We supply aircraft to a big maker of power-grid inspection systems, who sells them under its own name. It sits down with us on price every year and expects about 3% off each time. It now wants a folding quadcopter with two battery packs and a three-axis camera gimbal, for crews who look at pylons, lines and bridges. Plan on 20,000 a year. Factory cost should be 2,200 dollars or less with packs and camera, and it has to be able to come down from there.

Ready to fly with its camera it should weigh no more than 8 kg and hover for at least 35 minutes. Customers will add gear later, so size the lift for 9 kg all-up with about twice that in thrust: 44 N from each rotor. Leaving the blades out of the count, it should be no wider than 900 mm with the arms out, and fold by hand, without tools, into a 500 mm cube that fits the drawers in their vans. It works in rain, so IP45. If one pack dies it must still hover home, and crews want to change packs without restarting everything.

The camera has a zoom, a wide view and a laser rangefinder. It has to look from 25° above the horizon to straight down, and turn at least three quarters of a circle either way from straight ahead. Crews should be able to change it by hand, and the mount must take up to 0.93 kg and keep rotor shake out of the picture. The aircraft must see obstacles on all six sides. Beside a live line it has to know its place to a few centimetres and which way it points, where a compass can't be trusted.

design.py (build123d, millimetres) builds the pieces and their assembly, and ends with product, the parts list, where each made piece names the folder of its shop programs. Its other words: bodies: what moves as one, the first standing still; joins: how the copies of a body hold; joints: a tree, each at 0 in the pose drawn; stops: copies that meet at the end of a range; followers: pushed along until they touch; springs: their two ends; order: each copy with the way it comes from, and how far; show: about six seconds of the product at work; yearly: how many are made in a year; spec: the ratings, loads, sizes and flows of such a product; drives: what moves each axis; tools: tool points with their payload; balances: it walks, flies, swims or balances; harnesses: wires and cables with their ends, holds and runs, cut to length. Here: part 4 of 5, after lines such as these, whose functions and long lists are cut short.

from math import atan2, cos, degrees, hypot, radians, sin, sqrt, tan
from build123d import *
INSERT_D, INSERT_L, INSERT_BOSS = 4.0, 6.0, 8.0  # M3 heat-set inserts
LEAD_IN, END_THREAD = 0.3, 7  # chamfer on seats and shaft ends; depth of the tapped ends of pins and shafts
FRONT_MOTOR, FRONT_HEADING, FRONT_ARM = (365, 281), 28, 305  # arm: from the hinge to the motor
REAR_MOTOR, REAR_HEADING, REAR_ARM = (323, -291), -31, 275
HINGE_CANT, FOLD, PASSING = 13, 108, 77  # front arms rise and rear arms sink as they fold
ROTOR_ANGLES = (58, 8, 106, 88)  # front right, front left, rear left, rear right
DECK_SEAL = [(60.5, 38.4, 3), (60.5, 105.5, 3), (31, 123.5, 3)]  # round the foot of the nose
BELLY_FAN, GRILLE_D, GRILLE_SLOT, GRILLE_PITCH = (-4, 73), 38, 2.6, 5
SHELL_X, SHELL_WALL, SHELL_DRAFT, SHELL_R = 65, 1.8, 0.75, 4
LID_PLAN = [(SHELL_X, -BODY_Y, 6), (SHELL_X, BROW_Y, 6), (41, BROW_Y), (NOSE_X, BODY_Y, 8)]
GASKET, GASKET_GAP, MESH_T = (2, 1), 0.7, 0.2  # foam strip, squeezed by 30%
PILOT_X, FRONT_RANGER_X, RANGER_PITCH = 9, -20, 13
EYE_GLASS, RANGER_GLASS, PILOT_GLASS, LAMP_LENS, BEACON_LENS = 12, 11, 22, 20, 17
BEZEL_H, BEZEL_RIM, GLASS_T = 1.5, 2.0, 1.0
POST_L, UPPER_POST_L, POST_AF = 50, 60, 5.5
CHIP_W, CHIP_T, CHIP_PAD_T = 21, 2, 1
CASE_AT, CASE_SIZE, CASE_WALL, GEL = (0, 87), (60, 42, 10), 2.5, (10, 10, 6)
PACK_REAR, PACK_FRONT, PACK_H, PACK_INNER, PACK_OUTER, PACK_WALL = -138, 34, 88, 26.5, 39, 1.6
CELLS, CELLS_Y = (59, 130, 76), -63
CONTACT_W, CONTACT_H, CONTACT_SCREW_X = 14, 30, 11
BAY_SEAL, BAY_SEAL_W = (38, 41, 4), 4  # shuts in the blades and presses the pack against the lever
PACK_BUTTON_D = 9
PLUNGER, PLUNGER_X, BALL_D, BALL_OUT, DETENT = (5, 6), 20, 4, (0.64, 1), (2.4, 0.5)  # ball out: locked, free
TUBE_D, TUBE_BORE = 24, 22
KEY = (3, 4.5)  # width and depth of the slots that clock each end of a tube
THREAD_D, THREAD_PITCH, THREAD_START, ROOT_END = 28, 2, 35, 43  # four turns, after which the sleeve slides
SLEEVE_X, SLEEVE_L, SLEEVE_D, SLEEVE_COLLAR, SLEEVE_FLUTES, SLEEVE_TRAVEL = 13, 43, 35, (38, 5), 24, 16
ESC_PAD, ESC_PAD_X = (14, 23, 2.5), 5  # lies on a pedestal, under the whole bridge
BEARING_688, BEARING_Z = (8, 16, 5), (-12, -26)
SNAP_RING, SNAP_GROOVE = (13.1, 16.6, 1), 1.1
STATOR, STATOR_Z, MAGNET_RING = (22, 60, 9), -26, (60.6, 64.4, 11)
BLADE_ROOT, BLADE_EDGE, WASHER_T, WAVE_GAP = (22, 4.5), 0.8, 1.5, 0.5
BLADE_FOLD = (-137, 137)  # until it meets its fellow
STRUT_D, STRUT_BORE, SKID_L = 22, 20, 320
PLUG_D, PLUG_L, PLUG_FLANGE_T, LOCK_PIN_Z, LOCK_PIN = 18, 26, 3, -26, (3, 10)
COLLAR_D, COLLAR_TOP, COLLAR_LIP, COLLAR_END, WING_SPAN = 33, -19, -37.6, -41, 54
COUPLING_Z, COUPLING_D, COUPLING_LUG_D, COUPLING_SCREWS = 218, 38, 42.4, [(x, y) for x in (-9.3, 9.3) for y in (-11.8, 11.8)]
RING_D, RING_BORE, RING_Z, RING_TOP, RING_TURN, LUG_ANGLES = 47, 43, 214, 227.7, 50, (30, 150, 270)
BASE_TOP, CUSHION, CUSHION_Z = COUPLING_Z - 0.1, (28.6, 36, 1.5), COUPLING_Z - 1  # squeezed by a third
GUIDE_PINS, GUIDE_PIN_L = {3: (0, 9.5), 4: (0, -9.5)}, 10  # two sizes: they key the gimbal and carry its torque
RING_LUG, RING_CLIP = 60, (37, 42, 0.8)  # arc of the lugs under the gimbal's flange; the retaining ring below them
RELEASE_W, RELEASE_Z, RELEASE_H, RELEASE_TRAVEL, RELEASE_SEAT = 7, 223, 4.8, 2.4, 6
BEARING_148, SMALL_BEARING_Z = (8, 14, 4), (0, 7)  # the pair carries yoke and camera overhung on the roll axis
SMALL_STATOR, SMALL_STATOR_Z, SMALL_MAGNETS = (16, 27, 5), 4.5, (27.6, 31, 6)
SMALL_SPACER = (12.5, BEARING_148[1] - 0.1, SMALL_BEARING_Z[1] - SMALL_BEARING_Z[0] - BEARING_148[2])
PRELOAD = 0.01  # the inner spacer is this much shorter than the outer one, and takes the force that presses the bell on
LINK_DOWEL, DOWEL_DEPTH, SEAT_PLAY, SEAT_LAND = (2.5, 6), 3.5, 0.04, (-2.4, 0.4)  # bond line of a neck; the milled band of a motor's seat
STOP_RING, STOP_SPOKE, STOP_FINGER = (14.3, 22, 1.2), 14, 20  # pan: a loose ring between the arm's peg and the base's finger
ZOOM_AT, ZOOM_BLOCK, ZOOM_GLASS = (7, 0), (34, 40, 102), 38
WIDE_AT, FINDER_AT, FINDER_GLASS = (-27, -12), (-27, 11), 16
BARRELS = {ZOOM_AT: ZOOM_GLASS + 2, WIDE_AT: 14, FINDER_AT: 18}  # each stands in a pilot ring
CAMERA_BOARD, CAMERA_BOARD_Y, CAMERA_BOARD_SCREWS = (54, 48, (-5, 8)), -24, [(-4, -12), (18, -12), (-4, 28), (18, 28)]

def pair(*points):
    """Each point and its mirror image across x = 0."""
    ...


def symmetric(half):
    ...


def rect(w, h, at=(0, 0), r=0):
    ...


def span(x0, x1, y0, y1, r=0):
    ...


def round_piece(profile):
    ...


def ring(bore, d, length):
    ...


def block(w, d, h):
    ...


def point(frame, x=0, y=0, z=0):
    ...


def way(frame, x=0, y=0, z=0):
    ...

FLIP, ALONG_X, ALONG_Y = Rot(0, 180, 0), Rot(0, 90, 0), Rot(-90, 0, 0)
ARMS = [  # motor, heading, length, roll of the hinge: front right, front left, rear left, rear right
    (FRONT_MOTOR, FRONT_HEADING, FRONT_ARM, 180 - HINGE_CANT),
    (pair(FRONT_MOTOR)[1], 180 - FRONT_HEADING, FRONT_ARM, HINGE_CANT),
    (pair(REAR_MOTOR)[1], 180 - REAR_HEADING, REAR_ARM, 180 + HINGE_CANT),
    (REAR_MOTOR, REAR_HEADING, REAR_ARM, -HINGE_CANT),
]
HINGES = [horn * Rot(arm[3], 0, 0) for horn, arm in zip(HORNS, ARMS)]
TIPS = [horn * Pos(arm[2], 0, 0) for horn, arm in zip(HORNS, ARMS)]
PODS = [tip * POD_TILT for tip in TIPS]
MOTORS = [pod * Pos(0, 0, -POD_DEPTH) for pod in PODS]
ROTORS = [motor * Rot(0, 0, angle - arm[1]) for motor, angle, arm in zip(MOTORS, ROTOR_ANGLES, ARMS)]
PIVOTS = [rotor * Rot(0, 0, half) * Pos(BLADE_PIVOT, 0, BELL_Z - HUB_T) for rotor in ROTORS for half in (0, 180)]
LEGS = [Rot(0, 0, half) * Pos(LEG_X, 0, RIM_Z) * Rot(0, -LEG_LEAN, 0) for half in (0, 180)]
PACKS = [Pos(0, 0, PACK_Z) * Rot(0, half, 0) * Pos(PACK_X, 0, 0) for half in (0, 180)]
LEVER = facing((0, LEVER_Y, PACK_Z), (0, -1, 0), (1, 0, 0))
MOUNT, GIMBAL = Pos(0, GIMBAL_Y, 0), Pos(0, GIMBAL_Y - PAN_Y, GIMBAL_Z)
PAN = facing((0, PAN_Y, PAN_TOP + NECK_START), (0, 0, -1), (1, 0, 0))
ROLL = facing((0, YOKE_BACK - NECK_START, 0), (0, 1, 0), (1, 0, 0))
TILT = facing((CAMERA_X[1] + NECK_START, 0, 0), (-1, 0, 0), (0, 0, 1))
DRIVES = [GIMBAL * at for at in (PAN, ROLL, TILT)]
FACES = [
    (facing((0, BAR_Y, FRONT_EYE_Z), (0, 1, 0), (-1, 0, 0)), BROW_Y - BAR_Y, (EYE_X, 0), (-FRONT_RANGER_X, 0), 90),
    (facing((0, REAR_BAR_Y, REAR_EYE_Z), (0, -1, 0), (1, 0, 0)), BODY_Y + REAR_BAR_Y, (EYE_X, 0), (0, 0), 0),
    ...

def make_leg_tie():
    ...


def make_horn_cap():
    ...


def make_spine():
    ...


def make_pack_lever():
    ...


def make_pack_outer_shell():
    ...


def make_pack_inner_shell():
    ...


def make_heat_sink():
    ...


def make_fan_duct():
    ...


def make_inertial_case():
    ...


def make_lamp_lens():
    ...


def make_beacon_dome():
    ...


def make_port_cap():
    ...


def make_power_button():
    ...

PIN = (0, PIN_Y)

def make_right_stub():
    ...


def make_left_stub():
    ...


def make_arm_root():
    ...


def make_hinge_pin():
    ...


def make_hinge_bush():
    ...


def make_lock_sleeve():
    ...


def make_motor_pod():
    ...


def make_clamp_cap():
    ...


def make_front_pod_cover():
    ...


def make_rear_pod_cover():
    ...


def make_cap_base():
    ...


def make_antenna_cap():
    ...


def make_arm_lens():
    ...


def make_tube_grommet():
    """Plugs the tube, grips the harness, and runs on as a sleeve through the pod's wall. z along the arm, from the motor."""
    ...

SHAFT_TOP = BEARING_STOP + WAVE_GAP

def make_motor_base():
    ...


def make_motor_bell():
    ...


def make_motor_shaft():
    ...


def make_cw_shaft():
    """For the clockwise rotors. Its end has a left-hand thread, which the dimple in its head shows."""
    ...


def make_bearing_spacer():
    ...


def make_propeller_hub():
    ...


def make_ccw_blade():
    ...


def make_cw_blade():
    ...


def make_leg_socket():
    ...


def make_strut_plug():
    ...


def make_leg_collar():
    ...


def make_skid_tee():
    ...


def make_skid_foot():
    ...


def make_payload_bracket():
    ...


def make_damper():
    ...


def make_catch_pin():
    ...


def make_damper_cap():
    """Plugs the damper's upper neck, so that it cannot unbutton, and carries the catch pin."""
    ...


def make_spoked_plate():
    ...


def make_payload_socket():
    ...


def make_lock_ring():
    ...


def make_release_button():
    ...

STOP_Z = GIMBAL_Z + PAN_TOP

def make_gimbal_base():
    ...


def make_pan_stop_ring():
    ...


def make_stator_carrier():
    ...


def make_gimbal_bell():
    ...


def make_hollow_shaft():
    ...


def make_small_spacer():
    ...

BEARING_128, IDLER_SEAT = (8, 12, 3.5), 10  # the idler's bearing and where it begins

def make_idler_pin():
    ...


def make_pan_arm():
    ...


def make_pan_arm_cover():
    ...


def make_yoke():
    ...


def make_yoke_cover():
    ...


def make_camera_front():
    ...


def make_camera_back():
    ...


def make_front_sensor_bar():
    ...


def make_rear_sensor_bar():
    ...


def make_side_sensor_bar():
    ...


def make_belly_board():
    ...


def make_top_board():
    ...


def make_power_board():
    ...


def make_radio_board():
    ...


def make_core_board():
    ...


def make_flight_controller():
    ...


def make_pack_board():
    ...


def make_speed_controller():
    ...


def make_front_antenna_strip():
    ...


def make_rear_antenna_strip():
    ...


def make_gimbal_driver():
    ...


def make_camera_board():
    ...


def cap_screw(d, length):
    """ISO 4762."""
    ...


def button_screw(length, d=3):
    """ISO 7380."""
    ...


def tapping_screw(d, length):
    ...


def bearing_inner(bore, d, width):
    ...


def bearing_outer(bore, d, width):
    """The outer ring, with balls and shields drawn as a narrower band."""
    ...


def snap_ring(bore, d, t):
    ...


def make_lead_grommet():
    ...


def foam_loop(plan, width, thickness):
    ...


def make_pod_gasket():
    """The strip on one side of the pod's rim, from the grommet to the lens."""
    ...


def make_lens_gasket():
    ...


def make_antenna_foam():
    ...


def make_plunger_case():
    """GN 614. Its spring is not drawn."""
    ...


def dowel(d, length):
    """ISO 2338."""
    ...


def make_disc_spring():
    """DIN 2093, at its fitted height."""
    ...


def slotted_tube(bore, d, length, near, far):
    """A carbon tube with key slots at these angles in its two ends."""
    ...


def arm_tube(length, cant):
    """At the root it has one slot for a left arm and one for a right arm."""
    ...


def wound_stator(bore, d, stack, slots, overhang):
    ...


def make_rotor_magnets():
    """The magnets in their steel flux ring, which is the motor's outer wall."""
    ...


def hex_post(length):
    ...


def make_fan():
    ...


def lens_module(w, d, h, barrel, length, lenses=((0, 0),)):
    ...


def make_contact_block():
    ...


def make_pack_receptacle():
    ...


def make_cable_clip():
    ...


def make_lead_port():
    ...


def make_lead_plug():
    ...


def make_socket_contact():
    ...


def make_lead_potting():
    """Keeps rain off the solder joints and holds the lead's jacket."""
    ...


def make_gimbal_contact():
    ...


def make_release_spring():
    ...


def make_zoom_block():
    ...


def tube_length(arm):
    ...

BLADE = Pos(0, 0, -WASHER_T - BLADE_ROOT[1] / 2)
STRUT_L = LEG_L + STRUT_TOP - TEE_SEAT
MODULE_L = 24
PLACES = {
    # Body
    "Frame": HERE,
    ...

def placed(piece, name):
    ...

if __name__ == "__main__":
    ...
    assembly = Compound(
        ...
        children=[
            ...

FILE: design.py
            *placed(make_spine(), "Spine"),  # Spine
            *placed(make_horn_cap(), "Horn cap"),  # Horn cap
            *placed(make_pack_lever(), "Pack lever"),  # Pack lever
            *placed(round_piece([(0, 1.8), (4.5, 1.8, 0.8), (4.5, 0), (2, 0), (2, -8), (1.5, -8), (1.5, -13), (0, -13)]), "Lever screw"),  # Lever screw
            *placed(Torus(3, 1), "Lever friction ring"),  # Lever friction ring
            *placed(round_piece(span(1.5, INSERT_D / 2, -INSERT_L, 0)), "Lever insert"),  # Lever insert
            *placed(make_plunger_case(), "Detent plunger"),  # Detent plunger
            *placed(Sphere(BALL_D / 2), "Detent ball"),  # Detent ball
            *placed(round_piece(span(1.5, INSERT_D / 2, -INSERT_L, 0)), "Belly insert"),  # Belly insert
            *placed(round_piece(span(1.5, INSERT_D / 2, -INSERT_L, 0)), "Deck insert"),  # Deck insert
            *placed(round_piece(span(1.5, INSERT_D / 2, -INSERT_L, 0)), "Nose insert"),  # Nose insert
            *placed(tapping_screw(2.9, 9.5), "Deck screw"),  # Deck screw
            *placed(tapping_screw(2.9, 9.5), "Head screw"),  # Head screw
            *placed(tapping_screw(2.2, 9.5), "Belly screw"),  # Belly screw
            *placed(tapping_screw(2.2, 9.5), "Top screw"),  # Top screw
            *placed(button_screw(6), "Top post screw"),  # Top post screw
            *placed(foam_loop(symmetric(LID_PLAN), *GASKET), "Lid gasket"),  # Lid gasket
            *placed(foam_loop(symmetric(DECK_SEAL), *GASKET), "Deck gasket"),  # Deck gasket
            *placed(round_piece(span(0, GRILLE_D / 2 + 3, 0, MESH_T)), "Fan mesh"),  # Fan mesh
            *placed(block(27, 27, MESH_T), "Top vent mesh"),  # Top vent mesh
            *placed(block(25, 10, MESH_T), "Belly vent mesh"),  # Belly vent mesh
            *placed(make_lamp_lens(), "Lamp lens"),  # Lamp lens
            *placed(make_beacon_dome(), "Beacon dome"),  # Beacon dome
            *placed(make_port_cap(), "Port cap"),  # Port cap
            *placed(make_power_button(), "Power button"),  # Power button
            *placed(make_front_sensor_bar(), "Front sensor bar"),  # Front sensor bar
            *placed(make_rear_sensor_bar(), "Rear sensor bar"),  # Rear sensor bar
            *placed(make_side_sensor_bar(), "Side sensor bar"),  # Side sensor bar
            *placed(make_belly_board(), "Belly board"),  # Belly board
            *placed(make_top_board(), "Top board"),  # Top board
            *placed(lens_module(10, 10, 4, 8, 9.5), "Vision camera"),  # Vision camera
            *placed(lens_module(22, 9, 4, 7, 9, pair((RANGER_PITCH / 2, 0))), "Infrared ranger"),  # Infrared ranger
            *placed(lens_module(18, 18, 7, 16, 16.5), "Pilot camera"),  # Pilot camera
            *placed(round_piece(span(0, EYE_GLASS / 2, 0, GLASS_T)), "Vision window"),  # Vision window
            *placed(round_piece(span(0, RANGER_GLASS / 2, 0, GLASS_T)), "Infrared window"),  # Infrared window
            *placed(round_piece(span(0, PILOT_GLASS / 2, 0, GLASS_T)), "Pilot window"),  # Pilot window
            *placed(make_power_board(), "Power board"),  # Power board
            *placed(make_radio_board(), "Radio board"),  # Radio board
            *placed(make_core_board(), "Core board"),  # Core board
            *placed(make_flight_controller(), "Flight controller"),  # Flight controller
            *placed(make_inertial_case(), "Inertial case"),  # Inertial case
            *placed(block(*GEL), "Gel mount"),  # Gel mount
            *placed(cap_screw(2, 6), "Flight screw"),  # Flight screw
            *placed(tapping_screw(2.2, 6.5), "Lower board screw"),  # Lower board screw
            *placed(tapping_screw(2.2, 6.5), "Belly board screw"),  # Belly board screw
            *placed(tapping_screw(2.2, 6.5), "Top board screw"),  # Top board screw
            *placed(hex_post(POST_L), "Core post"),  # Core post
            *placed(hex_post(UPPER_POST_L), "Upper post"),  # Upper post
            *placed(button_screw(6), "Core screw"),  # Core screw
            *placed(block(CHIP_W, CHIP_W, CHIP_T), "Vision processor"),  # Vision processor
            *placed(block(CHIP_W, CHIP_W, CHIP_PAD_T), "Processor pad"),  # Processor pad
            *placed(make_heat_sink(), "Heat sink"),  # Heat sink
            *placed(ring(3.2, 6, CHIP_T + CHIP_PAD_T), "Sink spacer"),  # Sink spacer
            *placed(button_screw(10), "Sink screw"),  # Sink screw
            *placed(make_fan(), "Fan"),  # Fan
            *placed(make_fan_duct(), "Fan duct"),  # Fan duct
            *placed(button_screw(16), "Duct screw"),  # Duct screw
            *placed(tapping_screw(2.9, 19), "Belly fan screw"),  # Belly fan screw
            *placed(make_contact_block(), "Contact block"),  # Contact block
            *placed(button_screw(6), "Contact screw"),  # Contact screw
            *placed(foam_loop(rect(*BAY_SEAL[:2], r=4), BAY_SEAL_W, BAY_SEAL[2]), "Bay seal"),  # Bay seal
            *placed(make_cable_clip(), "Cable clip"),  # Cable clip
            *placed(make_lead_port(), "Lead port"),  # Lead port
            *placed(tapping_screw(2.2, 6.5), "Lead port screw"),  # Lead port screw
            *placed(make_lead_plug(), "Lead plug"),  # Lead plug
            *placed(make_pack_outer_shell(), "Pack outer shell"),  # Pack outer shell
            *placed(make_pack_inner_shell(), "Pack inner shell"),  # Pack inner shell
            *placed(block(*CELLS), "Cell stack"),  # Cell stack
            *placed(make_pack_board(), "Pack board"),  # Pack board
            *placed(make_pack_receptacle(), "Pack receptacle"),  # Pack receptacle
            *placed(round_piece([(0, 0.1), (PACK_BUTTON_D / 2, 0.1, 0.5), (PACK_BUTTON_D / 2, -1.75), (6, -1.75), (6, -3), (0, -3)]), "Pack button"),  # Pack button
            *placed(make_right_stub(), "Right stub"),  # Right stub
            *placed(make_left_stub(), "Left stub"),  # Left stub
            *placed(button_screw(8), "Stub screw"),  # Stub screw
            *placed(button_screw(8), "Horn screw"),  # Horn screw
            *placed(make_arm_root(), "Arm root"),  # Arm root
            *placed(dowel(KEY[0], KEY[0]), "Tube key"),  # Tube key
            *placed(make_hinge_bush(), "Hinge bush"),  # Hinge bush
            *placed(make_disc_spring(), "Hinge disc spring"),  # Hinge disc spring
            *placed(make_hinge_pin(), "Hinge pin"),  # Hinge pin
            *placed(ring(3.2, 7, 0.5), "Pin washer"),  # Pin washer
            *placed(button_screw(6), "Pin screw"),  # Pin screw
            *placed(make_lock_sleeve(), "Lock sleeve"),  # Lock sleeve
            *placed(Torus(13.5, 1), "Sleeve friction ring"),  # Sleeve friction ring
            *placed(arm_tube(FRONT_ARM, HINGE_CANT), "Front arm tube"),  # Front arm tube
            *placed(arm_tube(REAR_ARM, -HINGE_CANT), "Rear arm tube"),  # Rear arm tube
            *placed(make_tube_grommet(), "Tube grommet"),  # Tube grommet
            *placed(make_motor_pod(), "Motor pod"),  # Motor pod
            *placed(make_clamp_cap(), "Clamp cap"),  # Clamp cap
            *placed(cap_screw(2.5, 10), "Clamp screw"),  # Clamp screw
            *placed(make_speed_controller(), "Speed controller"),  # Speed controller
            *placed(make_lead_grommet(), "Lead grommet"),  # Lead grommet
            *placed(block(*ESC_PAD), "Controller pad"),  # Controller pad
            *placed(cap_screw(2, 6), "Controller screw"),  # Controller screw
            *placed(make_front_pod_cover(), "Front pod cover"),  # Front pod cover
            *placed(make_rear_pod_cover(), "Rear pod cover"),  # Rear pod cover
            *placed(cap_screw(2, 8), "Pod screw"),  # Pod screw
            *placed(make_arm_lens(), "Arm lens"),  # Arm lens
            *placed(make_pod_gasket(), "Pod gasket"),  # Pod gasket
            *placed(make_lens_gasket(), "Lens gasket"),  # Lens gasket
            *placed(make_front_antenna_strip(), "Front antenna strip"),  # Front antenna strip
            *placed(make_rear_antenna_strip(), "Rear antenna strip"),  # Rear antenna strip
            *placed(make_antenna_foam(), "Antenna foam"),  # Antenna foam
            *placed(make_cap_base(), "Cap base"),  # Cap base
            *placed(round_piece([(0, 0), (20, 0), (20, 1.5), (13.5, 1.5), (13.5, 36), (0, 36)]), "RTK antenna"),  # RTK antenna
            *placed(make_antenna_cap(), "Antenna cap"),  # Antenna cap
            *placed(make_motor_base(), "Motor base"),  # Motor base
            *placed(button_screw(8), "Motor screw"),  # Motor screw
            *placed(wound_stator(*STATOR, 24, 3), "Rotor stator"),  # Rotor stator
            *placed(make_rotor_magnets(), "Rotor magnets"),  # Rotor magnets
            *placed(bearing_outer(*BEARING_688), "Rotor bearing outer"),  # Rotor bearing outer
            *placed(bearing_inner(*BEARING_688), "Rotor bearing inner"),  # Rotor bearing inner
            *placed(make_bearing_spacer(), "Bearing spacer"),  # Bearing spacer
            *placed(make_motor_bell(), "Motor bell"),  # Motor bell
            *placed(make_motor_shaft(), "Motor shaft"),  # Motor shaft
            *placed(make_cw_shaft(), "CW shaft"),  # CW shaft
            *placed(snap_ring(*SNAP_RING), "Snap ring"),  # Snap ring
            *placed(ring(8.1, 10.5, WAVE_GAP), "Shaft wave washer"),  # Shaft wave washer
            *placed(ring(3.2, 10, 0.8), "Shaft washer"),  # Shaft washer
            *placed(button_screw(6), "Shaft screw"),  # Shaft screw
            *placed(button_screw(6), "CW shaft screw"),  # CW shaft screw
            *placed(make_propeller_hub(), "Propeller hub"),  # Propeller hub
            *placed(button_screw(8), "Hub screw"),  # Hub screw
            *placed(make_ccw_blade(), "CCW blade"),  # CCW blade
            *placed(make_cw_blade(), "CW blade"),  # CW blade
            *placed(ring(10.1, 16, WASHER_T), "Blade washer"),  # Blade washer
            *placed(ring(10.2, 14, WAVE_GAP), "Blade wave washer"),  # Blade wave washer
            *placed(ring(4.3, 15, 1), "Blade retainer"),  # Blade retainer
            *placed(button_screw(8, 4), "Blade screw"),  # Blade screw
            *placed(make_leg_tie(), "Leg tie"),  # Leg tie
            *placed(make_leg_socket(), "Leg socket"),  # Leg socket
            *placed(cap_screw(3, 10), "Leg screw"),  # Leg screw
            *placed(button_screw(10), "Heel screw"),  # Heel screw
            *placed(round_piece(span(0, LOCK_PIN[0] / 2, 0, LOCK_PIN[1])), "Lock pin"),  # Lock pin
            *placed(make_strut_plug(), "Strut plug"),  # Strut plug
            *placed(Torus(12, 1), "Collar ring"),  # Collar ring
            *placed(make_leg_collar(), "Leg collar"),  # Leg collar
            *placed(slotted_tube(STRUT_BORE, STRUT_D, STRUT_L, (0,), (0,)), "Strut"),  # Strut
            *placed(make_skid_tee(), "Skid tee"),  # Skid tee
            *placed(ring(STRUT_BORE, STRUT_D, SKID_L), "Skid"),  # Skid
            *placed(make_skid_foot(), "Skid foot"),  # Skid foot
            *placed(make_payload_bracket(), "Payload bracket"),  # Payload bracket
            *placed(cap_screw(3, 10), "Bracket screw"),  # Bracket screw
            *placed(cap_screw(3, 10), "Stay screw"),  # Stay screw
            *placed(make_damper(), "Damper"),  # Damper
            *placed(make_catch_pin(), "Catch pin"),  # Catch pin
            *placed(make_damper_cap(), "Damper cap"),  # Damper cap
            *placed(tapping_screw(2.2, 9.5), "Catch screw"),  # Catch screw
            *placed(make_spoked_plate(), "Spoked plate"),  # Spoked plate
            *placed(make_payload_socket(), "Payload socket"),  # Payload socket
            *placed(cap_screw(2, 8), "Socket screw"),  # Socket screw
            *placed(make_socket_contact(), "Socket contact"),  # Socket contact
            *placed(make_lead_potting(), "Lead potting"),  # Lead potting
            *placed(dowel(3, GUIDE_PIN_L), "Small guide pin"),  # Small guide pin
            *placed(dowel(4, GUIDE_PIN_L), "Large guide pin"),  # Large guide pin
            *placed(make_release_button(), "Release button"),  # Release button
            *placed(make_release_spring(), "Release spring"),  # Release spring
            *placed(make_lock_ring(), "Lock ring"),  # Lock ring
            *placed(snap_ring(*RING_CLIP), "Ring retainer"),  # Ring retainer
            *placed(make_gimbal_base(), "Gimbal base"),  # Gimbal base
            *placed(ring(*CUSHION), "Coupling cushion"),  # Coupling cushion
            *placed(make_gimbal_contact(), "Gimbal contact"),  # Gimbal contact
            *placed(make_pan_stop_ring(), "Pan stop ring"),  # Pan stop ring
            *placed(make_stator_carrier(), "Stator carrier"),  # Stator carrier
            *placed(wound_stator(*SMALL_STATOR, 12, 1.5), "Gimbal stator"),  # Gimbal stator
            *placed(ring(*SMALL_MAGNETS), "Gimbal magnets"),  # Gimbal magnets
            *placed(bearing_outer(*BEARING_148), "Gimbal bearing outer"),  # Gimbal bearing outer
            *placed(bearing_inner(*BEARING_148), "Gimbal bearing inner"),  # Gimbal bearing inner
            *placed(make_small_spacer(), "Small spacer"),  # Small spacer
            *placed(make_hollow_shaft(), "Hollow shaft"),  # Hollow shaft
            *placed(ring(8.05, 9.4, 1), "Preload shim"),  # Preload shim
            *placed(ring(8.05, 9.4, SMALL_SPACER[2] - PRELOAD), "Inner spacer"),  # Inner spacer
            *placed(ring(9.4, 12, 1.3), "Encoder magnet"),  # Encoder magnet
            *placed(make_gimbal_bell(), "Gimbal bell"),  # Gimbal bell
            *placed(make_gimbal_driver(), "Gimbal driver"),  # Gimbal driver
            *placed(cap_screw(2, 5), "Driver screw"),  # Driver screw
            *placed(make_pan_arm(), "Pan arm"),  # Pan arm
            *placed(make_pan_arm_cover(), "Pan arm cover"),  # Pan arm cover
            *placed(cap_screw(2, 6), "Pan arm screw"),  # Pan arm screw
            *placed(make_yoke(), "Yoke"),  # Yoke
            *placed(make_yoke_cover(), "Yoke cover"),  # Yoke cover
            *placed(cap_screw(2, 6), "Yoke screw"),  # Yoke screw
            *placed(make_idler_pin(), "Idler pin"),  # Idler pin
            *placed(bearing_outer(*BEARING_128), "Idler bearing outer"),  # Idler bearing outer
            *placed(bearing_inner(*BEARING_128), "Idler bearing inner"),  # Idler bearing inner
            *placed(make_camera_front(), "Camera front"),  # Camera front
            *placed(make_camera_back(), "Camera back"),  # Camera back
            *placed(cap_screw(2, 25), "Camera screw"),  # Camera screw
            *placed(dowel(*LINK_DOWEL), "Link dowel"),  # Link dowel
            *placed(make_zoom_block(), "Zoom block"),  # Zoom block
            *placed(cap_screw(2, 6), "Zoom screw"),  # Zoom screw
            *placed(lens_module(16, 16, 12, BARRELS[WIDE_AT], MODULE_L), "Wide camera"),  # Wide camera
            *placed(lens_module(19, 19, 18, BARRELS[FINDER_AT], MODULE_L), "Rangefinder"),  # Rangefinder
            *placed(round_piece(span(0, ZOOM_GLASS / 2, 0, GLASS_T)), "Zoom window"),  # Zoom window
            *placed(round_piece(span(0, EYE_GLASS / 2, 0, GLASS_T)), "Wide window"),  # Wide window
            *placed(round_piece(span(0, FINDER_GLASS / 2, 0, GLASS_T)), "Finder window"),  # Finder window
            *placed(make_camera_board(), "Camera board"),  # Camera board
            *placed(cap_screw(2, 5), "Camera board screw"),  # Camera board screw
        ]
    )


# ======== Pieces

GREY, CHARCOAL, BLACK, STEEL = "#3d4042 plastic", "#2a2b2e plastic", "#161618 plastic", "blackened steel"
NYLON, BLEND = "PA6-GF30", "PC-ABS"
CAST, DARK_CAST = ("aluminium A380", "#3d4042 paint"), ("aluminium A380", "#2a2b2e paint")
BLACK_CAST, BARE_CAST = ("aluminium A380", "#161618 paint"), ("aluminium A380", "aluminium")
TURNED, STAINLESS = ("aluminium 6061-T6", "aluminium"), ("stainless steel 304", "stainless steel")
RUBBER, CLEAR, BOARD = ("rubber EPDM", "black rubber"), ("PC", "clear"), ("FR4", "green plastic")
ROTOR_MOTOR = "frameless brushless outrunner motor 6009, 24 slots 28 poles, 130 rpm/V, 48 V 800 W"
GIMBAL_MOTOR = "frameless brushless gimbal motor 2705, 12 slots 14 poles, 17 V 8 W"
GIMBAL_BEARING, SMALL_BEARING = "ball bearing MR148ZZ 8 x 14 x 4", "ball bearing MR128ZZ 8 x 12 x 3.5"
BALL_PLUNGER = "press-fit ball spring plunger GN 614-5, 3 to 6.5 N"


def thread(d, pitch, start, end, male=False, at=Location()):
    return {"male": male, "d": d, "pitch": pitch, "from": point(at, z=start), "to": point(at, z=end)}


def post_threads(length):
    return [thread(3, 0.5, 0, -6, True), thread(3, 0.5, length, length - 8)]


def carbon_tube(d, bore, length):
    return f"roll-wrapped carbon fibre tube {d} x {bore} x {length:.0f}", CHARCOAL, round((d**2 - bore**2) * length * 0.0012, 1)


def made(folder, material, finish):
    return {"folder": folder, "material": material, "finish": finish}


def bought(name, finish=STEEL, grams=None, **more):
    return {"bought": name, "finish": finish, **({"grams": grams} if grams else {}), **more}


CONTACT_THREADS = [thread(3, 0.5, SHELL_WALL, SHELL_WALL + 5, at=Pos(x, 0, 0) * ALONG_Y) for x in (CONTACT_SCREW_X, -CONTACT_SCREW_X)]
ZOOM_THREADS = [thread(2, 0.4, 0, 5, at=Pos(x, CAMERA_BOARD_Y, z) * ALONG_Y) for x, z in CAMERA_BOARD_SCREWS]
PIECES = {
    # Body
    "Frame": made("frame", NYLON, GREY),
    "Belly cover": made("belly_cover", BLEND, GREY),
    "Upper shell": made("upper_shell", BLEND, GREY),
    "Top cover": made("top_cover", BLEND, GREY),
    "Spine": made("spine", NYLON, GREY),
    "Horn cap": made("horn_cap", NYLON, GREY),
    "Pack lever": made("pack_lever", NYLON, BLACK),
    "Lever screw": bought("shoulder screw 4 x 8, M3", STEEL, 2, threads=[thread(3, 0.5, -8, -13, True)]),
    "Lever friction ring": bought("ORING 4x2", "black rubber"),
    "Lever insert": bought("INSERT M3x6", "brass"),
    "Detent plunger": bought(BALL_PLUNGER, "stainless steel", 0.3),
    "Detent ball": bought(BALL_PLUNGER, "stainless steel", 0.26),
    "Belly insert": bought("INSERT M3x6", "brass"),
    "Deck insert": bought("INSERT M3x6", "brass"),
    "Nose insert": bought("INSERT M3x6", "brass"),
    "Deck screw": bought("TAPPING 2.9x9.5"),
    "Head screw": bought("TAPPING 2.9x9.5"),
    "Belly screw": bought("TAPPING 2.2x9.5"),
    "Top screw": bought("TAPPING 2.2x9.5"),
    "Top post screw": bought("ISO7380 M3x6"),
    "Lid gasket": bought("self-adhesive EPDM foam gasket strip 2 x 1", "black rubber", 0.3, material="foam"),
    "Deck gasket": bought("self-adhesive EPDM foam gasket loop 2 x 1", "black rubber", 0.2, material="foam"),
    "Fan mesh": bought("self-adhesive water-repellent filter mesh 44", BLACK, 0.1, material="fabric"),
    "Top vent mesh": bought("self-adhesive water-repellent filter mesh 27 x 27", BLACK, 0.05, material="fabric"),
    "Belly vent mesh": bought("self-adhesive water-repellent filter mesh 25 x 10", BLACK, 0.02, material="fabric"),
    "Lamp lens": made("lamp_lens", *CLEAR),
    "Beacon dome": made("beacon_dome", *CLEAR),
    "Port cap": made("port_cap", *RUBBER),
    "Power button": made("power_button", *RUBBER),
    # Sensors
    "Front sensor bar": made("front_sensor_bar", *BOARD),
    "Rear sensor bar": made("rear_sensor_bar", *BOARD),
    "Side sensor bar": made("side_sensor_bar", *BOARD),
    "Belly board": made("belly_board", *BOARD),
    "Top board": made("top_board", *BOARD),
    "Vision camera": bought("global-shutter camera module 10 x 10, 3.3 V 0.15 W", BLACK, 1.5),
    "Infrared ranger": bought("time-of-flight module with emitter and receiver, 8 m, 3.3 V 0.2 W", BLACK, 2),
    "Pilot camera": bought("camera module 145 degrees, 3.3 V 0.4 W", BLACK, 8),
    "Vision window": bought("glass window 12 x 1", "clear", 0.3, material="glass"),
    "Infrared window": bought("infrared pass filter glass 11 x 1", "#120a0e plastic", 0.25, material="glass"),
    "Pilot window": bought("glass window 22 x 1", "clear", 1, material="glass"),
    # Boards and cooling
    "Power board": made("power_board", *BOARD),
    "Radio board": made("radio_board", *BOARD),
    "Core board": made("core_board", *BOARD),
    "Flight controller": made("flight_controller", *BOARD),
    "Inertial case": made("inertial_case", *BARE_CAST),
    "Gel mount": bought("self-adhesive damping gel pad 10 x 10 x 6", "grey rubber", 0.7, material="rubber"),
    "Flight screw": bought("ISO4762 M2x6"),
    "Lower board screw": bought("TAPPING 2.2x6.5"),
    "Belly board screw": bought("TAPPING 2.2x6.5"),
    "Top board screw": bought("TAPPING 2.2x6.5"),
    "Core post": bought("aluminium hex spacer M3 x 50, male-female", "aluminium", 3.5, threads=post_threads(POST_L)),
    "Upper post": bought("aluminium hex spacer M3 x 60, male-female", "aluminium", 4.2, threads=post_threads(UPPER_POST_L)),
    "Core screw": bought("ISO7380 M3x6"),
    "Vision processor": bought("vision processor chip with stacked memory, BGA 21 x 21, 8 W", BLACK, 3),
    "Processor pad": bought("thermal pad 21 x 21 x 1", "grey rubber", 1, material="rubber"),
    "Heat sink": made("heat_sink", "aluminium 6063-T6", "aluminium"),
    "Sink spacer": bought("nylon spacer 3.2 x 6 x 3", "white plastic", 0.1, material="PA6"),
    "Sink screw": bought("ISO7380 M3x10"),
    "Fan": bought("fan 40 x 40 x 10, 5 V 0.8 W", BLACK, 14),
    "Fan duct": made("fan_duct", BLEND, BLACK),
    "Duct screw": bought("ISO7380 M3x16"),
    "Belly fan screw": bought("TAPPING 2.9x19"),
    "Contact block": bought("blade battery connector, panel half, 60 V 40 A, three power and four data blades, with leads", BLACK, 12, threads=CONTACT_THREADS),
    "Contact screw": bought("ISO7380 M3x6"),
    "Bay seal": bought("self-adhesive EPDM foam gasket loop 4 x 4", "black rubber", 0.4, material="foam"),
    "Cable clip": bought("self-adhesive nylon cable clip 6", BLACK, 0.6, material="PA6"),
    "Lead port": bought("sealed payload socket, 8-pin, 4 A", BLACK, 4),
    "Lead port screw": bought("TAPPING 2.2x6.5"),
    "Lead plug": bought("sealed angled payload plug, 8-pin, 4 A", BLACK, 2),
    # Packs
    "Pack outer shell": made("pack_outer_shell", "PC-ABS V0", CHARCOAL),
    "Pack inner shell": made("pack_inner_shell", "PC-ABS V0", CHARCOAL),
    "Cell stack": bought("lithium polymer pouch cells 12S, 46.2 V 5935 mAh 274 Wh, with thermistor", "aluminium", 1170),
    "Pack board": made("pack_board", *BOARD),
    "Pack receptacle": bought("blade battery connector, board half, 60 V 40 A", BLACK, 8),
    "Pack button": bought("sealed membrane key 9 mm with leads", GREY, 1),
    # Arms
    "Right stub": made("right_stub", *CAST),
    "Left stub": made("left_stub", *CAST),
    "Stub screw": bought("ISO7380 M3x8"),
    "Horn screw": bought("ISO7380 M3x8"),
    "Arm root": made("arm_root", *CAST),
    "Tube key": bought("stainless dowel pin 3 x 3", "stainless steel", 0.17),
    "Hinge bush": made("hinge_bush", "acetal (POM)", BLACK),
    "Hinge disc spring": bought("disc spring DIN 2093 A10, 10 x 5.2 x 0.5, free height 0.75, 325 N", "stainless steel", 0.22, flexible=True),
    "Hinge pin": made("hinge_pin", *STAINLESS),
    "Pin washer": bought("ISO7089 M3", "stainless steel"),
    "Pin screw": bought("ISO7380 M3x6", "stainless steel"),
    "Lock sleeve": made("lock_sleeve", NYLON, BLACK),
    "Sleeve friction ring": bought("ORING 25x2", "black rubber"),
    "Front arm tube": bought(*carbon_tube(TUBE_D, TUBE_BORE, tube_length(FRONT_ARM))),
    "Rear arm tube": bought(*carbon_tube(TUBE_D, TUBE_BORE, tube_length(REAR_ARM))),
    "Tube grommet": made("tube_grommet", *RUBBER),
    "Motor pod": made("motor_pod", *CAST),
    "Clamp cap": made("clamp_cap", *CAST),
    "Clamp screw": bought("ISO4762 M2.5x10"),
    "Speed controller": made("speed_controller", *BOARD),
    "Lead grommet": bought("oval rubber cable grommet 13 x 5.4", "black rubber", 0.2, material="rubber"),
    "Controller pad": bought("thermal pad 14 x 23 x 2.5, 6 W/m K", "grey rubber", 2.4, material="rubber"),
    "Controller screw": bought("ISO4762 M2x6"),
    "Front pod cover": made("front_pod_cover", BLEND, GREY),
    "Rear pod cover": made("rear_pod_cover", BLEND, GREY),
    "Pod screw": bought("ISO4762 M2x8"),
    "Arm lens": made("arm_lens", *CLEAR),
    "Pod gasket": bought("self-adhesive EPDM foam gasket strip 1.5 x 1", "black rubber", 0.03, material="foam"),
    "Lens gasket": bought("self-adhesive EPDM foam gasket 15.4 x 30.6 x 2", "black rubber", 0.05, material="foam"),
    "Front antenna strip": made("front_antenna_strip", *BOARD),
    "Rear antenna strip": made("rear_antenna_strip", *BOARD),
    "Antenna foam": bought("self-adhesive slit foam pad 16.6 x 10 x 8", "black rubber", 0.1, material="foam"),
    "Cap base": made("cap_base", BLEND, GREY),
    "RTK antenna": bought("active multi-band GNSS helix antenna, 28 dB, with coaxial lead", "copper", 14),
    "Antenna cap": made("antenna_cap", BLEND, GREY),
    # Rotors
    "Motor base": made("motor_base", *BLACK_CAST),
    "Motor screw": bought("ISO7380 M3x8"),
    "Rotor stator": bought(ROTOR_MOTOR, "copper", 115),
    "Rotor magnets": bought(ROTOR_MOTOR, BLACK_CAST[1], 61),
    "Rotor bearing outer": bought("BEARING 688", "steel"),
    "Rotor bearing inner": bought("BEARING 688", "steel"),
    "Bearing spacer": made("bearing_spacer", *TURNED),
    "Motor bell": made("motor_bell", *BLACK_CAST),
    "Motor shaft": made("motor_shaft", *STAINLESS),
    "CW shaft": made("cw_shaft", *STAINLESS),
    "Snap ring": bought("snap ring for bores SB16", "steel", 0.5, flexible=True),
    "Shaft wave washer": bought("wave spring washer 8.1 x 10.5 x 0.12, free height 0.9, 10 N", "stainless steel", 0.05),
    "Shaft washer": bought("large washer 3.2 x 10 x 0.8", "stainless steel", 0.4),
    "Shaft screw": bought("ISO7380 M3x6"),
    "CW shaft screw": bought("button head screw 3 x 6, M3 left-hand thread", STEEL, 0.5, threads=[thread(3, 0.5, 0, -6, True)]),
    "Propeller hub": made("propeller_hub", *BLACK_CAST),
    "Hub screw": bought("ISO7380 M3x8"),
    "CCW blade": made("ccw_blade", NYLON, CHARCOAL),
    "CW blade": made("cw_blade", NYLON, CHARCOAL),
    "Blade washer": bought("nylon shim washer 10 x 16 x 1.5", BLACK, 0.2, material="PA6"),
    "Blade wave washer": bought("wave spring washer 10.2 x 14 x 0.15, free height 1.1, 20 N", "stainless steel", 0.1),
    "Blade retainer": bought("large washer 4.3 x 15 x 1", STEEL, 1.3),
    "Blade screw": bought("ISO7380 M4x8"),
    # Legs
    "Leg tie": made("leg_tie", "aluminium 5052-H32", "black anodised aluminium"),
    "Leg socket": made("leg_socket", *CAST),
    "Leg screw": bought("ISO4762 M3x10"),
    "Heel screw": bought("ISO7380 M3x10"),
    "Lock pin": bought("ISO2338 3x10", "stainless steel"),
    "Strut plug": made("strut_plug", NYLON, BLACK),
    "Collar ring": bought("ORING 22x2", "black rubber"),
    "Leg collar": made("leg_collar", NYLON, CHARCOAL),
    "Strut": bought(*carbon_tube(STRUT_D, STRUT_BORE, STRUT_L)),
    "Skid tee": made("skid_tee", NYLON, CHARCOAL),
    "Skid": bought(*carbon_tube(STRUT_D, STRUT_BORE, SKID_L)),
    "Skid foot": made("skid_foot", *RUBBER),
    # Payload mount
    "Payload bracket": made("payload_bracket", NYLON, GREY),
    "Bracket screw": bought("ISO4762 M3x10"),
    "Stay screw": bought("ISO4762 M3x10"),
    "Damper": made("damper", "silicone", "black rubber"),
    "Catch pin": made("catch_pin", NYLON, CHARCOAL),
    "Damper cap": made("damper_cap", NYLON, CHARCOAL),
    "Catch screw": bought("TAPPING 2.2x9.5"),
    "Spoked plate": made("spoked_plate", NYLON, GREY),
    "Payload socket": made("payload_socket", *CAST),
    "Socket screw": bought("ISO4762 M2x8"),
    "Socket contact": bought("contact strip, socket half, 8-way 4 A", BLACK, 3),
    "Lead potting": bought("soft polyurethane potting compound", "black rubber", 0.2, material="rubber"),
    "Small guide pin": bought("ISO2338 3x10", "stainless steel"),
    "Large guide pin": bought("ISO2338 4x10", "stainless steel"),
    "Release button": made("release_button", "acetal (POM)", BLACK),
    "Release spring": made("release_spring", *STAINLESS),
    # Gimbal
    "Lock ring": made("lock_ring", NYLON, GREY),
    "Ring retainer": bought("light one-turn retaining ring for shafts 38 x 0.8", "stainless steel", 1.9, flexible=True),
    "Gimbal base": made("gimbal_base", *CAST),
    "Coupling cushion": bought("self-adhesive silicone foam gasket 28.6 x 36 x 1.5", "black rubber", 0.3, material="foam"),
    "Gimbal contact": bought("contact strip, blade half, 8-way 4 A, with leads", BLACK, 2),
    "Pan stop ring": made("pan_stop_ring", *STAINLESS),
    "Stator carrier": made("stator_carrier", *BARE_CAST),
    "Gimbal stator": bought(GIMBAL_MOTOR, "copper", 17),
    "Gimbal magnets": bought(GIMBAL_MOTOR, "steel", 7),
    "Gimbal bearing outer": bought(GIMBAL_BEARING, "steel", 1.3),
    "Gimbal bearing inner": bought(GIMBAL_BEARING, "steel", 0.8),
    "Small spacer": made("small_spacer", *TURNED),
    "Hollow shaft": made("hollow_shaft", "stainless steel 303", "stainless steel"),
    "Preload shim": bought("shim ring 8 x 9.4 x 1", "steel", 0.15),
    "Inner spacer": bought("ground spacer ring 8 x 9.4 x 2.99", "steel", 0.43),
    "Encoder magnet": bought("diametric ring magnet 12 x 9.4 x 1.3", "steel", 0.4),
    "Gimbal bell": made("gimbal_bell", *TURNED),
    "Gimbal driver": made("gimbal_driver", *BOARD),
    "Driver screw": bought("ISO4762 M2x5"),
    "Pan arm": made("pan_arm", *DARK_CAST),
    "Pan arm cover": made("pan_arm_cover", *DARK_CAST),
    "Pan arm screw": bought("ISO4762 M2x6"),
    "Yoke": made("yoke", *DARK_CAST),
    "Yoke cover": made("yoke_cover", *DARK_CAST),
    "Yoke screw": bought("ISO4762 M2x6"),
    "Idler pin": made("idler_pin", *TURNED),
    "Idler bearing outer": bought(SMALL_BEARING, "steel", 0.6),
    "Idler bearing inner": bought(SMALL_BEARING, "steel", 0.5),
    "Camera front": made("camera_front", *DARK_CAST),
    "Camera back": made("camera_back", *DARK_CAST),
    "Camera screw": bought("ISO4762 M2x25"),
    "Link dowel": bought("ISO2338 2.5x6", "stainless steel"),
    "Zoom block": bought("zoom camera block 23x, 5 V 4 W", BLACK, 150, threads=ZOOM_THREADS),
    "Zoom screw": bought("ISO4762 M2x6"),
    "Wide camera": bought("wide camera module, 5 V 0.6 W", BLACK, 10),
    "Rangefinder": bought("laser rangefinder module 1200 m, 5 V 1 W", BLACK, 18),
    "Zoom window": bought("glass window 38 x 1", "clear", 2.8, material="glass"),
    "Wide window": bought("glass window 12 x 1", "clear", 0.3, material="glass"),
    "Finder window": bought("glass window 16 x 1", "clear", 0.5, material="glass"),
    "Camera board": made("camera_board", *BOARD),
    "Camera board screw": bought("ISO4762 M2x5"),
}

PIECES["Arm root"]["threads"] = [thread(THREAD_D, THREAD_PITCH, THREAD_START, ROOT_END, True, ALONG_X)]
PIECES["Lock sleeve"]["threads"] = [thread(THREAD_D, THREAD_PITCH, THREAD_START - SLEEVE_X, SLEEVE_L)]
PIECES["CW shaft"]["threads"] = [thread(3, 0.5, SHAFT_TOP, SHAFT_TOP - END_THREAD)]  # left-hand, like its screw


# ======== Bodies, joints and the order of assembly

UP, DOWN, AHEAD, ASTERN, RIGHT, LEFT = [0, 0, 1], [0, 0, -1], [0, 1, 0], [0, -1, 0], [1, 0, 0], [-1, 0, 0]
CORNERS, SIDES, AXES = ("front right", "front left", "rear left", "rear right"), ("right", "left"), ("pan", "roll", "tilt")
SLEEVE_TURN = 360 * SLEEVE_TRAVEL / THREAD_PITCH
bodies, joins, joints, stops, followers, drives = {"frame": []}, [], [], [], [], []


def share(k, shares, *names):
    """The copies of these pieces that belong to unit k of so many like units."""
    return [f"{name}-{k * len(PLACES[name]) // shares + i + 1}" for name in names for i in range(len(PLACES[name]) // shares)]


def every(*names):
    return share(0, 1, *names)


def put(copies, source=None, travel=30, **more):
    step = {"put": [copies] if isinstance(copies, str) else copies, **more}
    return {**step, "from": source, "travel": travel} if source else step


def group(name, steps, source, travel=30, **more):
    return [{"group": name, "steps": steps}, put("@" + name, source, travel, **more)]


def join(how, host, *copies):
    joins.extend([copy, host, how] for copy in copies)


def joint(name, kind, parent, copies, frame, axis, at=(0, 0, 0), **more):
    bodies[name] = copies
    joints.append({"name": name, "type": kind, "on": parent, "moves": name, "at": point(frame, *at), "axis": way(frame, *axis), **more})


def blades_of(k):
    return share(k // 2, 2, "CW blade" if k % 2 else "CCW blade")


def rotor_motor(k):
    """The outrunner of arm k: gives its fixed copies and its steps."""
    name, up, down = CORNERS[k], way(MOTORS[k], *UP), way(MOTORS[k], *DOWN)
    base, stator, spacer, clip = share(k, 4, "Motor base", "Rotor stator", "Bearing spacer", "Snap ring")
    bell, magnets, spring, washer = share(k, 4, "Motor bell", "Rotor magnets", "Shaft wave washer", "Shaft washer")
    # Drag tightens the screw on either kind of rotor
    shaft, screw = share(k // 2, 2, *(("CW shaft", "CW shaft screw") if k % 2 else ("Motor shaft", "Shaft screw")))
    turning = [bell, magnets, shaft, spring, washer, screw]
    outer, inner = share(k, 4, "Rotor bearing outer"), share(k, 4, "Rotor bearing inner")
    hub = share(k, 4, "Propeller hub", "Hub screw", "Blade washer", "Blade wave washer", "Blade retainer", "Blade screw")
    joint(f"{name} rotor", "hinge", f"{name} arm", turning + inner + hub, MOTORS[k], UP, (0, 0, STATOR_Z))
    drives.append({"joint": f"{name} rotor", "by": [stator, magnets], "rated": 0.9, "peak": 1.5, "speed": 30000})
    for i, piece in enumerate(blades_of(k)):
        reach = [-angle for angle in BLADE_FOLD[::-1]] if k % 2 else BLADE_FOLD
        joint(
            f"{name} blade {i + 1}", "hinge", f"{name} rotor", [piece], PIVOTS[2 * k + i] * BLADE, UP,
            range=reach, holds_by=[f"Blade wave washer-{2 * k + i + 1}", piece]
        )
    join("glue", base, stator)
    join("glue", bell, magnets)
    join("press", base, *outer)
    join("press", shaft, bell)  # the shaft is a push fit in the inner rings, and the wave washer preloads them
    steps = [put(base), put([outer[0], inner[0]], down), put(spacer, down), put([outer[1], inner[1]], down), put(clip, down), put(stator, down)]
    steps += [*group(f"{name} bell", [put(bell), put(magnets, up), put(shaft, down, 40)], down, 40), put(spring, up), put(washer, up), put(screw, up)]
    return [base, stator, spacer, clip, *outer], steps


def unlocked(k):
    """Arm k ready to fold: its sleeve run back, its blades together and turned clear of the other arm."""
    name, aside = CORNERS[k], 180 if k < 2 else 35 if k % 2 else -35
    return {f"{name} sleeve": SLEEVE_TURN, f"{name} blade 1": 80, f"{name} blade 2": -80, f"{name} rotor": (ARMS[k][1] + 90 + aside - ROTOR_ANGLES[k]) % 360}


def arm(k):
    """Arm k from its stub to its speed controller."""
    name, end, hinge, pod = CORNERS[k], "Front" if k < 2 else "Rear", HINGES[k], PODS[k]
    out, up, down, along_pin, against_pin = way(hinge, 1), way(pod, *UP), way(pod, *DOWN), way(hinge, *UP), way(hinge, *DOWN)
    stub = ("Right stub-1", "Left stub-1", "Left stub-2", "Right stub-2")[k]
    root, pin, washer, pin_screw, grommet, tub, cap, liner, pad_, esc, lens = own = share(
        k, 4, "Arm root", "Hinge pin", "Pin washer", "Pin screw", "Tube grommet", "Motor pod", "Clamp cap", "Lead grommet", "Controller pad", "Speed controller", "Arm lens"
    )
    tube, strip, cover = share(k % 2, 2, f"{end} arm tube", f"{end} antenna strip", f"{end} pod cover")
    rtk = share(k % 2, 2, "Cap base", "RTK antenna", "Antenna cap") if k > 1 else []
    sleeve, key, o_ring, lens_gasket = share(k, 4, "Lock sleeve", "Tube key", "Sleeve friction ring", "Lens gasket")
    bushes, discs, gaskets = (share(k, 4, piece) for piece in ("Hinge bush", "Hinge disc spring", "Pod gasket"))
    steady = share(k, 2, "Antenna foam") if k < 2 else []
    ready = {**unlocked(k), **unlocked(3 - k), **({f"{CORNERS[3 - k]} arm": PASSING} if k < 2 else {})}  # a front arm passes over the half-folded rear one
    copies = [*own, tube, key, o_ring, lens_gasket, *gaskets, strip, *steady, cover, *rtk]
    copies += share(k, 4, "Clamp screw", "Controller screw", "Pod screw", "Motor screw")
    joint(f"{name} arm", "hinge", "frame", copies, hinge, UP, (*PIN, 0), range=[0, FOLD], after=ready, holds_by=[sleeve, stub])
    joint(f"{name} sleeve", "screw", f"{name} arm", [sleeve], hinge, RIGHT, (THREAD_START, 0, 0), range=[0, SLEEVE_TURN], pitch=THREAD_PITCH, comes_out=True)
    stops.extend({"joint": f"{name} arm", "at": angle, "between": [root, stub]} for angle in (0, FOLD))
    fixed, motor_steps = rotor_motor(k)
    copies += fixed
    join("press", stub, *bushes)
    join("glue", root, tube)
    join("press", tube, grommet)
    join("press", tub, liner)
    join("clamp", tube, tub, cap)
    join("press", root, key)
    join("glue", tub, pad_, lens, *gaskets)
    join("glue", lens, lens_gasket)
    join("glue", strip, esc, *steady)
    if rtk:
        join("glue", rtk[0], cover, *rtk[1:])
    pod_steps = [put(tub), *group(f"{name} motor", motor_steps, down), put(share(k, 4, "Motor screw"), up), put(liner, up), put(pad_, up), put(esc, up)]
    pod_steps += [put(share(k, 4, "Controller screw"), up), put(strip, up), put(gaskets + steady, up)]
    pod_steps += group(f"{name} lens", [put(lens), put(lens_gasket, way(pod, 1))], up)
    steps = [put(root), put(key, way(hinge, *AHEAD)), put(o_ring, out, 60), put(sleeve, out, 80), put(tube, out, 45), put(grommet, out)]
    steps += [*group(f"{name} pod", pod_steps, down, 110), put(cap, up), put(share(k, 4, "Clamp screw"), up)]
    knuckle = [put(copy, side) for layer in (bushes, discs) for copy, side in zip(layer, (along_pin, against_pin))]
    steps += group(f"{name} stub", [put(stub), *knuckle], way(hinge, -1), 40)
    steps += [put(pin, along_pin, 40), put(washer, against_pin), put(pin_screw, against_pin)]
    return [*group(f"{name} arm", steps, DOWN, 40), put(share(k, 4, "Stub screw"), UP), put(f"Horn cap-{k + 1}", DOWN), put(share(k, 4, "Horn screw"), DOWN)]


def arm_tip(k):
    """Cover, RTK antenna and propeller of arm k."""
    up, down = way(PODS[k], *UP), way(PODS[k], *DOWN)
    steps = [put(share(k % 2, 2, "Front pod cover" if k < 2 else "Rear pod cover"), up, 90), put(share(k, 4, "Pod screw"), up)]
    steps += [put(copy, up, 50) for copy in share(k % 2, 2, "Cap base", "RTK antenna", "Antenna cap") if k > 1]
    layers = [
        *(share(k, 4, name) for name in ("Propeller hub", "Hub screw", "Blade washer")), blades_of(k),
        *(share(k, 4, name) for name in ("Blade wave washer", "Blade retainer", "Blade screw"))
    ]
    return steps + [put(layer, down) for layer in layers]


def pinned_socket(k):
    pins = [put(f"Lock pin-{i + 1}", way(PLACES["Lock pin"][i], *UP)) for i in (2 * k, 2 * k + 1)]
    return group(f"{SIDES[k]} socket", [put(f"Leg socket-{k + 1}"), *pins], way(LEGS[k], 1, 0, -1))


def leg(k):
    name, frame = SIDES[k], LEGS[k]
    plug, o_ring, strut, tee, skid, *feet = copies = share(k, 2, "Strut plug", "Collar ring", "Strut", "Skid tee", "Skid", "Skid foot")
    collar, socket, *pins = share(k, 2, "Leg collar", "Leg socket", "Lock pin")
    down, ahead = way(frame, *DOWN), way(frame, *AHEAD)
    joint(
        f"{name} leg", "slide", "frame", copies, frame, DOWN, (0, 0, LOCK_PIN_Z), range=[0, PLUG_L + 4],
        comes_out=True, lifted=True, after={f"{name} collar": 90}, holds_by=[collar, pins[0]]
    )
    joint(f"{name} collar", "hinge", f"{name} leg", [collar], frame, UP, (0, 0, COLLAR_LIP), range=[0, 90], holds_by=[o_ring, collar])
    stops.extend({"joint": f"{name} collar", "at": angle, "between": [collar, pins[0]]} for angle in (0, 90))
    join("press", socket, *pins)
    join("glue", strut, plug, tee)
    join("glue", tee, skid)
    join("press", skid, *feet)
    steps = group(f"{name} strut", [put(plug), put(strut, down, 45), put(o_ring, down, STRUT_L + 10)], down, 40)
    steps.append(put(collar, down, STRUT_L + 30, turn={"at": point(frame), "axis": way(frame, *UP), "angle": 90}))
    return steps + group(f"{name} skid", [put(tee), put(skid, ahead, SKID_L), put(feet[0], ahead), put(feet[1], way(frame, *ASTERN))], down, 40)


def pack(k):
    name, frame, out = SIDES[k], PACKS[k], way(PACKS[k], 1)
    inner, cells, board, receptacle, button, outer = copies = share(
        k, 2, "Pack inner shell", "Cell stack", "Pack board", "Pack receptacle", "Pack button", "Pack outer shell"
    )
    joint(f"{name} pack", "slide", "frame", copies, frame, ASTERN, range=[0, PACK_FRONT - PACK_REAR], comes_out=True, after={"pack lock": 90})
    join("glue", inner, cells, board, button, receptacle)  # button and receptacle are potted in their notches
    join("solder", board, receptacle)
    join("weld", inner, outer)
    steps = [
        put(inner), put(cells, out, 40), *group(f"{name} pack board", [put(board), put(receptacle, AHEAD)], out, 70), put(button, out), put(outer, out, 50)
    ]
    return group(f"{name} pack", steps, ASTERN, 200)


def gimbal_motor(k):
    """Gives the fixed copies, the turning copies and the steps of one gimbal drive."""
    front, back = way(DRIVES[k], *UP), way(DRIVES[k], *DOWN)
    carrier, stator, spacer, board, *screws = fixed = share(k, 3, "Stator carrier", "Gimbal stator", "Small spacer", "Gimbal driver", "Driver screw")
    shaft, encoder, sleeve, shim, bell, magnets = turning = share(
        k, 3, "Hollow shaft", "Encoder magnet", "Inner spacer", "Preload shim", "Gimbal bell", "Gimbal magnets"
    )
    outer, inner = share(k, 3, "Gimbal bearing outer"), share(k, 3, "Gimbal bearing inner")
    drives.append({"joint": AXES[k], "by": [stator, magnets], "rated": 0.06, "peak": 0.12, "speed": 90})  # 0.067 N m/A, 9 ohms, 17 V
    join("press", carrier, *outer)
    join("press", shaft, bell, *inner)
    for host, copy in ((carrier, stator), (bell, magnets), (shaft, encoder)):
        join("glue", host, copy)
    steps = [
        put(carrier), put([outer[1], inner[1]], back), put(spacer, back), put(sleeve, back), put([outer[0], inner[0]], back),
        put(stator, front), put(shaft, back), put(encoder, back)
    ]
    steps += [put(shim, front), *group(f"{AXES[k]} bell", [put(bell), put(magnets, back)], front), put(board, back), put(screws, back)]
    return fixed + outer, turning + inner, steps


def gimbal():
    pan, roll, tilt = (gimbal_motor(k) for k in range(3))
    windows, modules = every("Zoom window", "Wide window", "Finder window"), every("Wide camera", "Rangefinder")
    camera = every("Camera front", "Camera back", "Camera screw", "Zoom block", "Camera board", "Camera board screw", "Idler pin", "Idler bearing inner")
    dowels = [share(k, 3, "Link dowel") for k in range(3)]
    camera += dowels[2] + every("Zoom screw")
    pressed = {"payload release": RELEASE_TRAVEL}
    joint("payload release", "slide", "frame", ["Release button-1"], MOUNT, ASTERN, (0, COUPLING_D / 2, RELEASE_Z), range=[0, RELEASE_TRAVEL])
    joint(
        "payload", "slide", "frame", ["Gimbal base-1", "Gimbal contact-1", "Coupling cushion-1", "Ring retainer-1", *pan[0]], MOUNT, DOWN,
        (0, 0, COUPLING_Z), range=[0, RING_TOP - COUPLING_Z], comes_out=True
    )
    joints[-1].update(after={**pressed, "payload ring": RING_TURN}, holds_by=["Lock ring-1", "Payload socket-1"])
    joint(
        "payload ring", "hinge", "payload", ["Lock ring-1"], MOUNT, UP, (0, 0, RING_Z), range=[0, RING_TURN],
        after=pressed, holds_by=["Release button-1", "Lock ring-1"]
    )
    # The drivers keep these three ranges. Pan finds its turn at start-up by running to its stop, at 329 degrees
    joint(
        "pan", "hinge", "payload", [*pan[1], *roll[0], *dowels[0], *every("Pan arm", "Pan arm cover", "Pan arm screw")], GIMBAL,
        UP, point(PAN), range=[-320, 320]
    )
    free = 180 - (STOP_SPOKE + STOP_FINGER) / 2
    joint("pan stop", "hinge", "payload", ["Pan stop ring-1"], MOUNT, UP, (0, 0, STOP_Z), range=[-free, free])
    followers.append({"joint": "pan stop", "between": every("Pan stop ring", "Pan arm", "Pan arm cover"), "pushed": True})
    stops.extend({"joint": "pan stop", "at": angle, "between": ["Pan stop ring-1", "Gimbal base-1"]} for angle in (-free, free))
    joint(
        "roll", "hinge", "pan",
        [*roll[1], *tilt[0], *dowels[1], *every("Yoke", "Yoke cover", "Yoke screw", "Idler bearing outer")], GIMBAL,
        AHEAD, point(ROLL), range=[-55, 55]
    )
    joint("tilt", "hinge", "roll", [*tilt[1], *camera, *windows, *modules], GIMBAL, RIGHT, point(TILT), range=[-30, 120])  # drawn looking straight down
    join("glue", "Camera front-1", *windows, *modules)
    for link, pins in zip(every("Pan arm", "Yoke", "Camera front"), dowels):
        join("press", link, *pins)
    join("press", "Payload socket-1", *every("Small guide pin", "Large guide pin"))
    join("press", "Idler pin-1", "Idler bearing inner-1")
    # The split seats shut these in; retaining compound takes up their play
    join("glue", "Camera front-1", "Gimbal bell-3", "Idler pin-1")
    join("glue", "Yoke-1", "Gimbal bell-2", "Stator carrier-3", "Idler bearing outer-1")
    join("glue", "Pan arm-1", "Gimbal bell-1", "Stator carrier-2")
    join("press", "Gimbal base-1", "Stator carrier-1")
    join("glue", "Gimbal base-1", "Gimbal contact-1", "Coupling cushion-1")
    join("glue", "Payload socket-1", "Socket contact-1")
    join("glue", "Spoked plate-1", "Lead potting-1")
    for plate in ("Payload bracket-1", "Spoked plate-1"):
        join("snap", plate, *every("Damper"))
    for damper, cap in zip(every("Damper"), every("Damper cap")):
        join("press", damper, cap)
    steps = [put("Camera front-1"), put(dowels[2], UP), put(windows, DOWN), put(modules, UP, 60)]
    steps += group("zoom", [put("Zoom block-1"), put("Camera board-1", ASTERN), put(every("Camera board screw"), ASTERN)], UP, 60)
    steps += [put(every("Zoom screw"), UP, 90), *group("tilt motor", tilt[2], UP, 70)]
    steps += group("idler", [put("Idler pin-1"), put(every("Idler bearing outer", "Idler bearing inner"), LEFT)], UP, 70)
    steps = [put("Yoke-1"), put(dowels[1], UP), *group("camera", [*steps, put("Camera back-1", UP, 60), put(every("Camera screw"), UP, 60)], UP, 70)]
    steps += [*group("roll motor", roll[2], UP), put("Yoke cover-1", UP, 70), put(every("Yoke screw"), UP)]
    coupling = [put("Payload socket-1"), put(every("Small guide pin", "Large guide pin"), DOWN), put("Socket contact-1", UP)]
    base = [put("Gimbal base-1"), put(["Gimbal contact-1", "Coupling cushion-1"], UP), *group("pan motor", pan[2], DOWN), *group("socket", coupling, UP)]
    base += [put("Lock ring-1", DOWN, 60, turn={"at": point(MOUNT), "axis": UP, "angle": RING_TURN}), put("Ring retainer-1", DOWN, 60)]
    base += [put("Release button-1", UP), put("Release spring-1", UP), put("Pan stop ring-1", DOWN)]
    steps = [
        put("Pan arm-1"), put(dowels[0], RIGHT), *group("yoke", steps, RIGHT, 90), *group("gimbal base", base, RIGHT, 40),
        put("Pan arm cover-1", RIGHT, 80), put(every("Pan arm screw"), RIGHT)
    ]
    steps += [put("Spoked plate-1", UP, 40), put(every("Socket screw"), UP), put(every("Damper"), UP), put("Payload bracket-1", UP, 40)]
    steps += [put(every("Damper cap"), UP), put(every("Catch pin"), DOWN, 45), put(every("Catch screw"), UP)]
    steps = [*group("gimbal", steps, DOWN, 40), put(every("Bracket screw"), DOWN), put(every("Stay screw"), AHEAD)]
    return [*steps, put("Lead plug-1", DOWN, 10), put("Lead potting-1", UP, 5)]


def sensor_bar(k, source):
    """The board of face k with its cameras and ranger."""
    board = every("Front sensor bar", "Rear sensor bar", "Side sensor bar", "Belly board", "Top board")[k]
    modules = share(k, 6, "Vision camera", "Infrared ranger") + (["Pilot camera-1"] if k == 0 else [])
    join("solder", board, *modules)
    if k < 4:
        join("glue", "Upper shell-1", board)  # stands in slotted posts, with a bead of silicone
    return group(f"sensors {k + 1}", [put(board), put(modules, way(FACES[k][0], *UP))], source)


def glazed(cover, faces, more=()):
    """Steps that bond the windows of these faces into a cover."""
    steps = [put(cover)]
    for k in faces:
        windows = share(k, 6, "Vision window", "Infrared window") + (list(more) if k == faces[0] else [])
        join("glue", cover, *windows)
        steps.append(put(windows, way(FACES[k][0], *UP)))
    return steps


joint("pack lock", "hinge", "frame", every("Pack lever", "Detent plunger"), LEVER, UP, range=[0, 90], holds_by=["Lever friction ring-1", "Pack lever-1"])
stops.extend({"joint": "pack lock", "at": angle, "between": ["Pack lever-1", "Spine-1"]} for angle in (0, 90))
join("press", "Frame-1", *every("Belly insert", "Deck insert", "Nose insert"))  # all inserts are knurled and set hot
join("press", "Spine-1", "Lever insert-1")
join("glue", "Pack lever-1", *every("Detent plunger"))  # a press fit would split the filled nylon
for side, ball, at in zip(SIDES, every("Detent ball"), PLACES["Detent ball"]):
    joint(f"{side} detent", "slide", "pack lock", [ball], at, UP, range=[BALL_OUT[0] - BALL_OUT[1], BALL_OUT[0]])
    followers.append({"joint": f"{side} detent", "between": [ball, ball.replace("Detent ball", "Pack inner shell")], "toward": -1})
join("snap", "Belly cover-1", "Port cap-1")
join("snap", "Top cover-1", "Port cap-2", "Port cap-3")
join("press", "Lead port-1", "Lead plug-1")  # held by its seal and latch
TOP_MESHES, BELLY_MESHES = ["Fan mesh-1", *every("Top vent mesh")], ["Fan mesh-2", *every("Belly vent mesh")]
join("glue", "Top cover-1", "Power button-1", *TOP_MESHES)
join("glue", "Belly cover-1", *BELLY_MESHES)
join("glue", "Upper shell-1", *every("Lid gasket", "Bay seal"))
join("glue", "Frame-1", *every("Gel mount", "Cable clip", "Deck gasket"))
join("glue", "Inertial case-1", *every("Gel mount"))
join("glue", "Heat sink-1", "Processor pad-1")
join("solder", "Core board-1", "Vision processor-1")

core = [put(every(name), UP) for name in ("Vision processor", "Processor pad", "Sink spacer", "Heat sink")] + [put(every("Sink screw"), DOWN)]
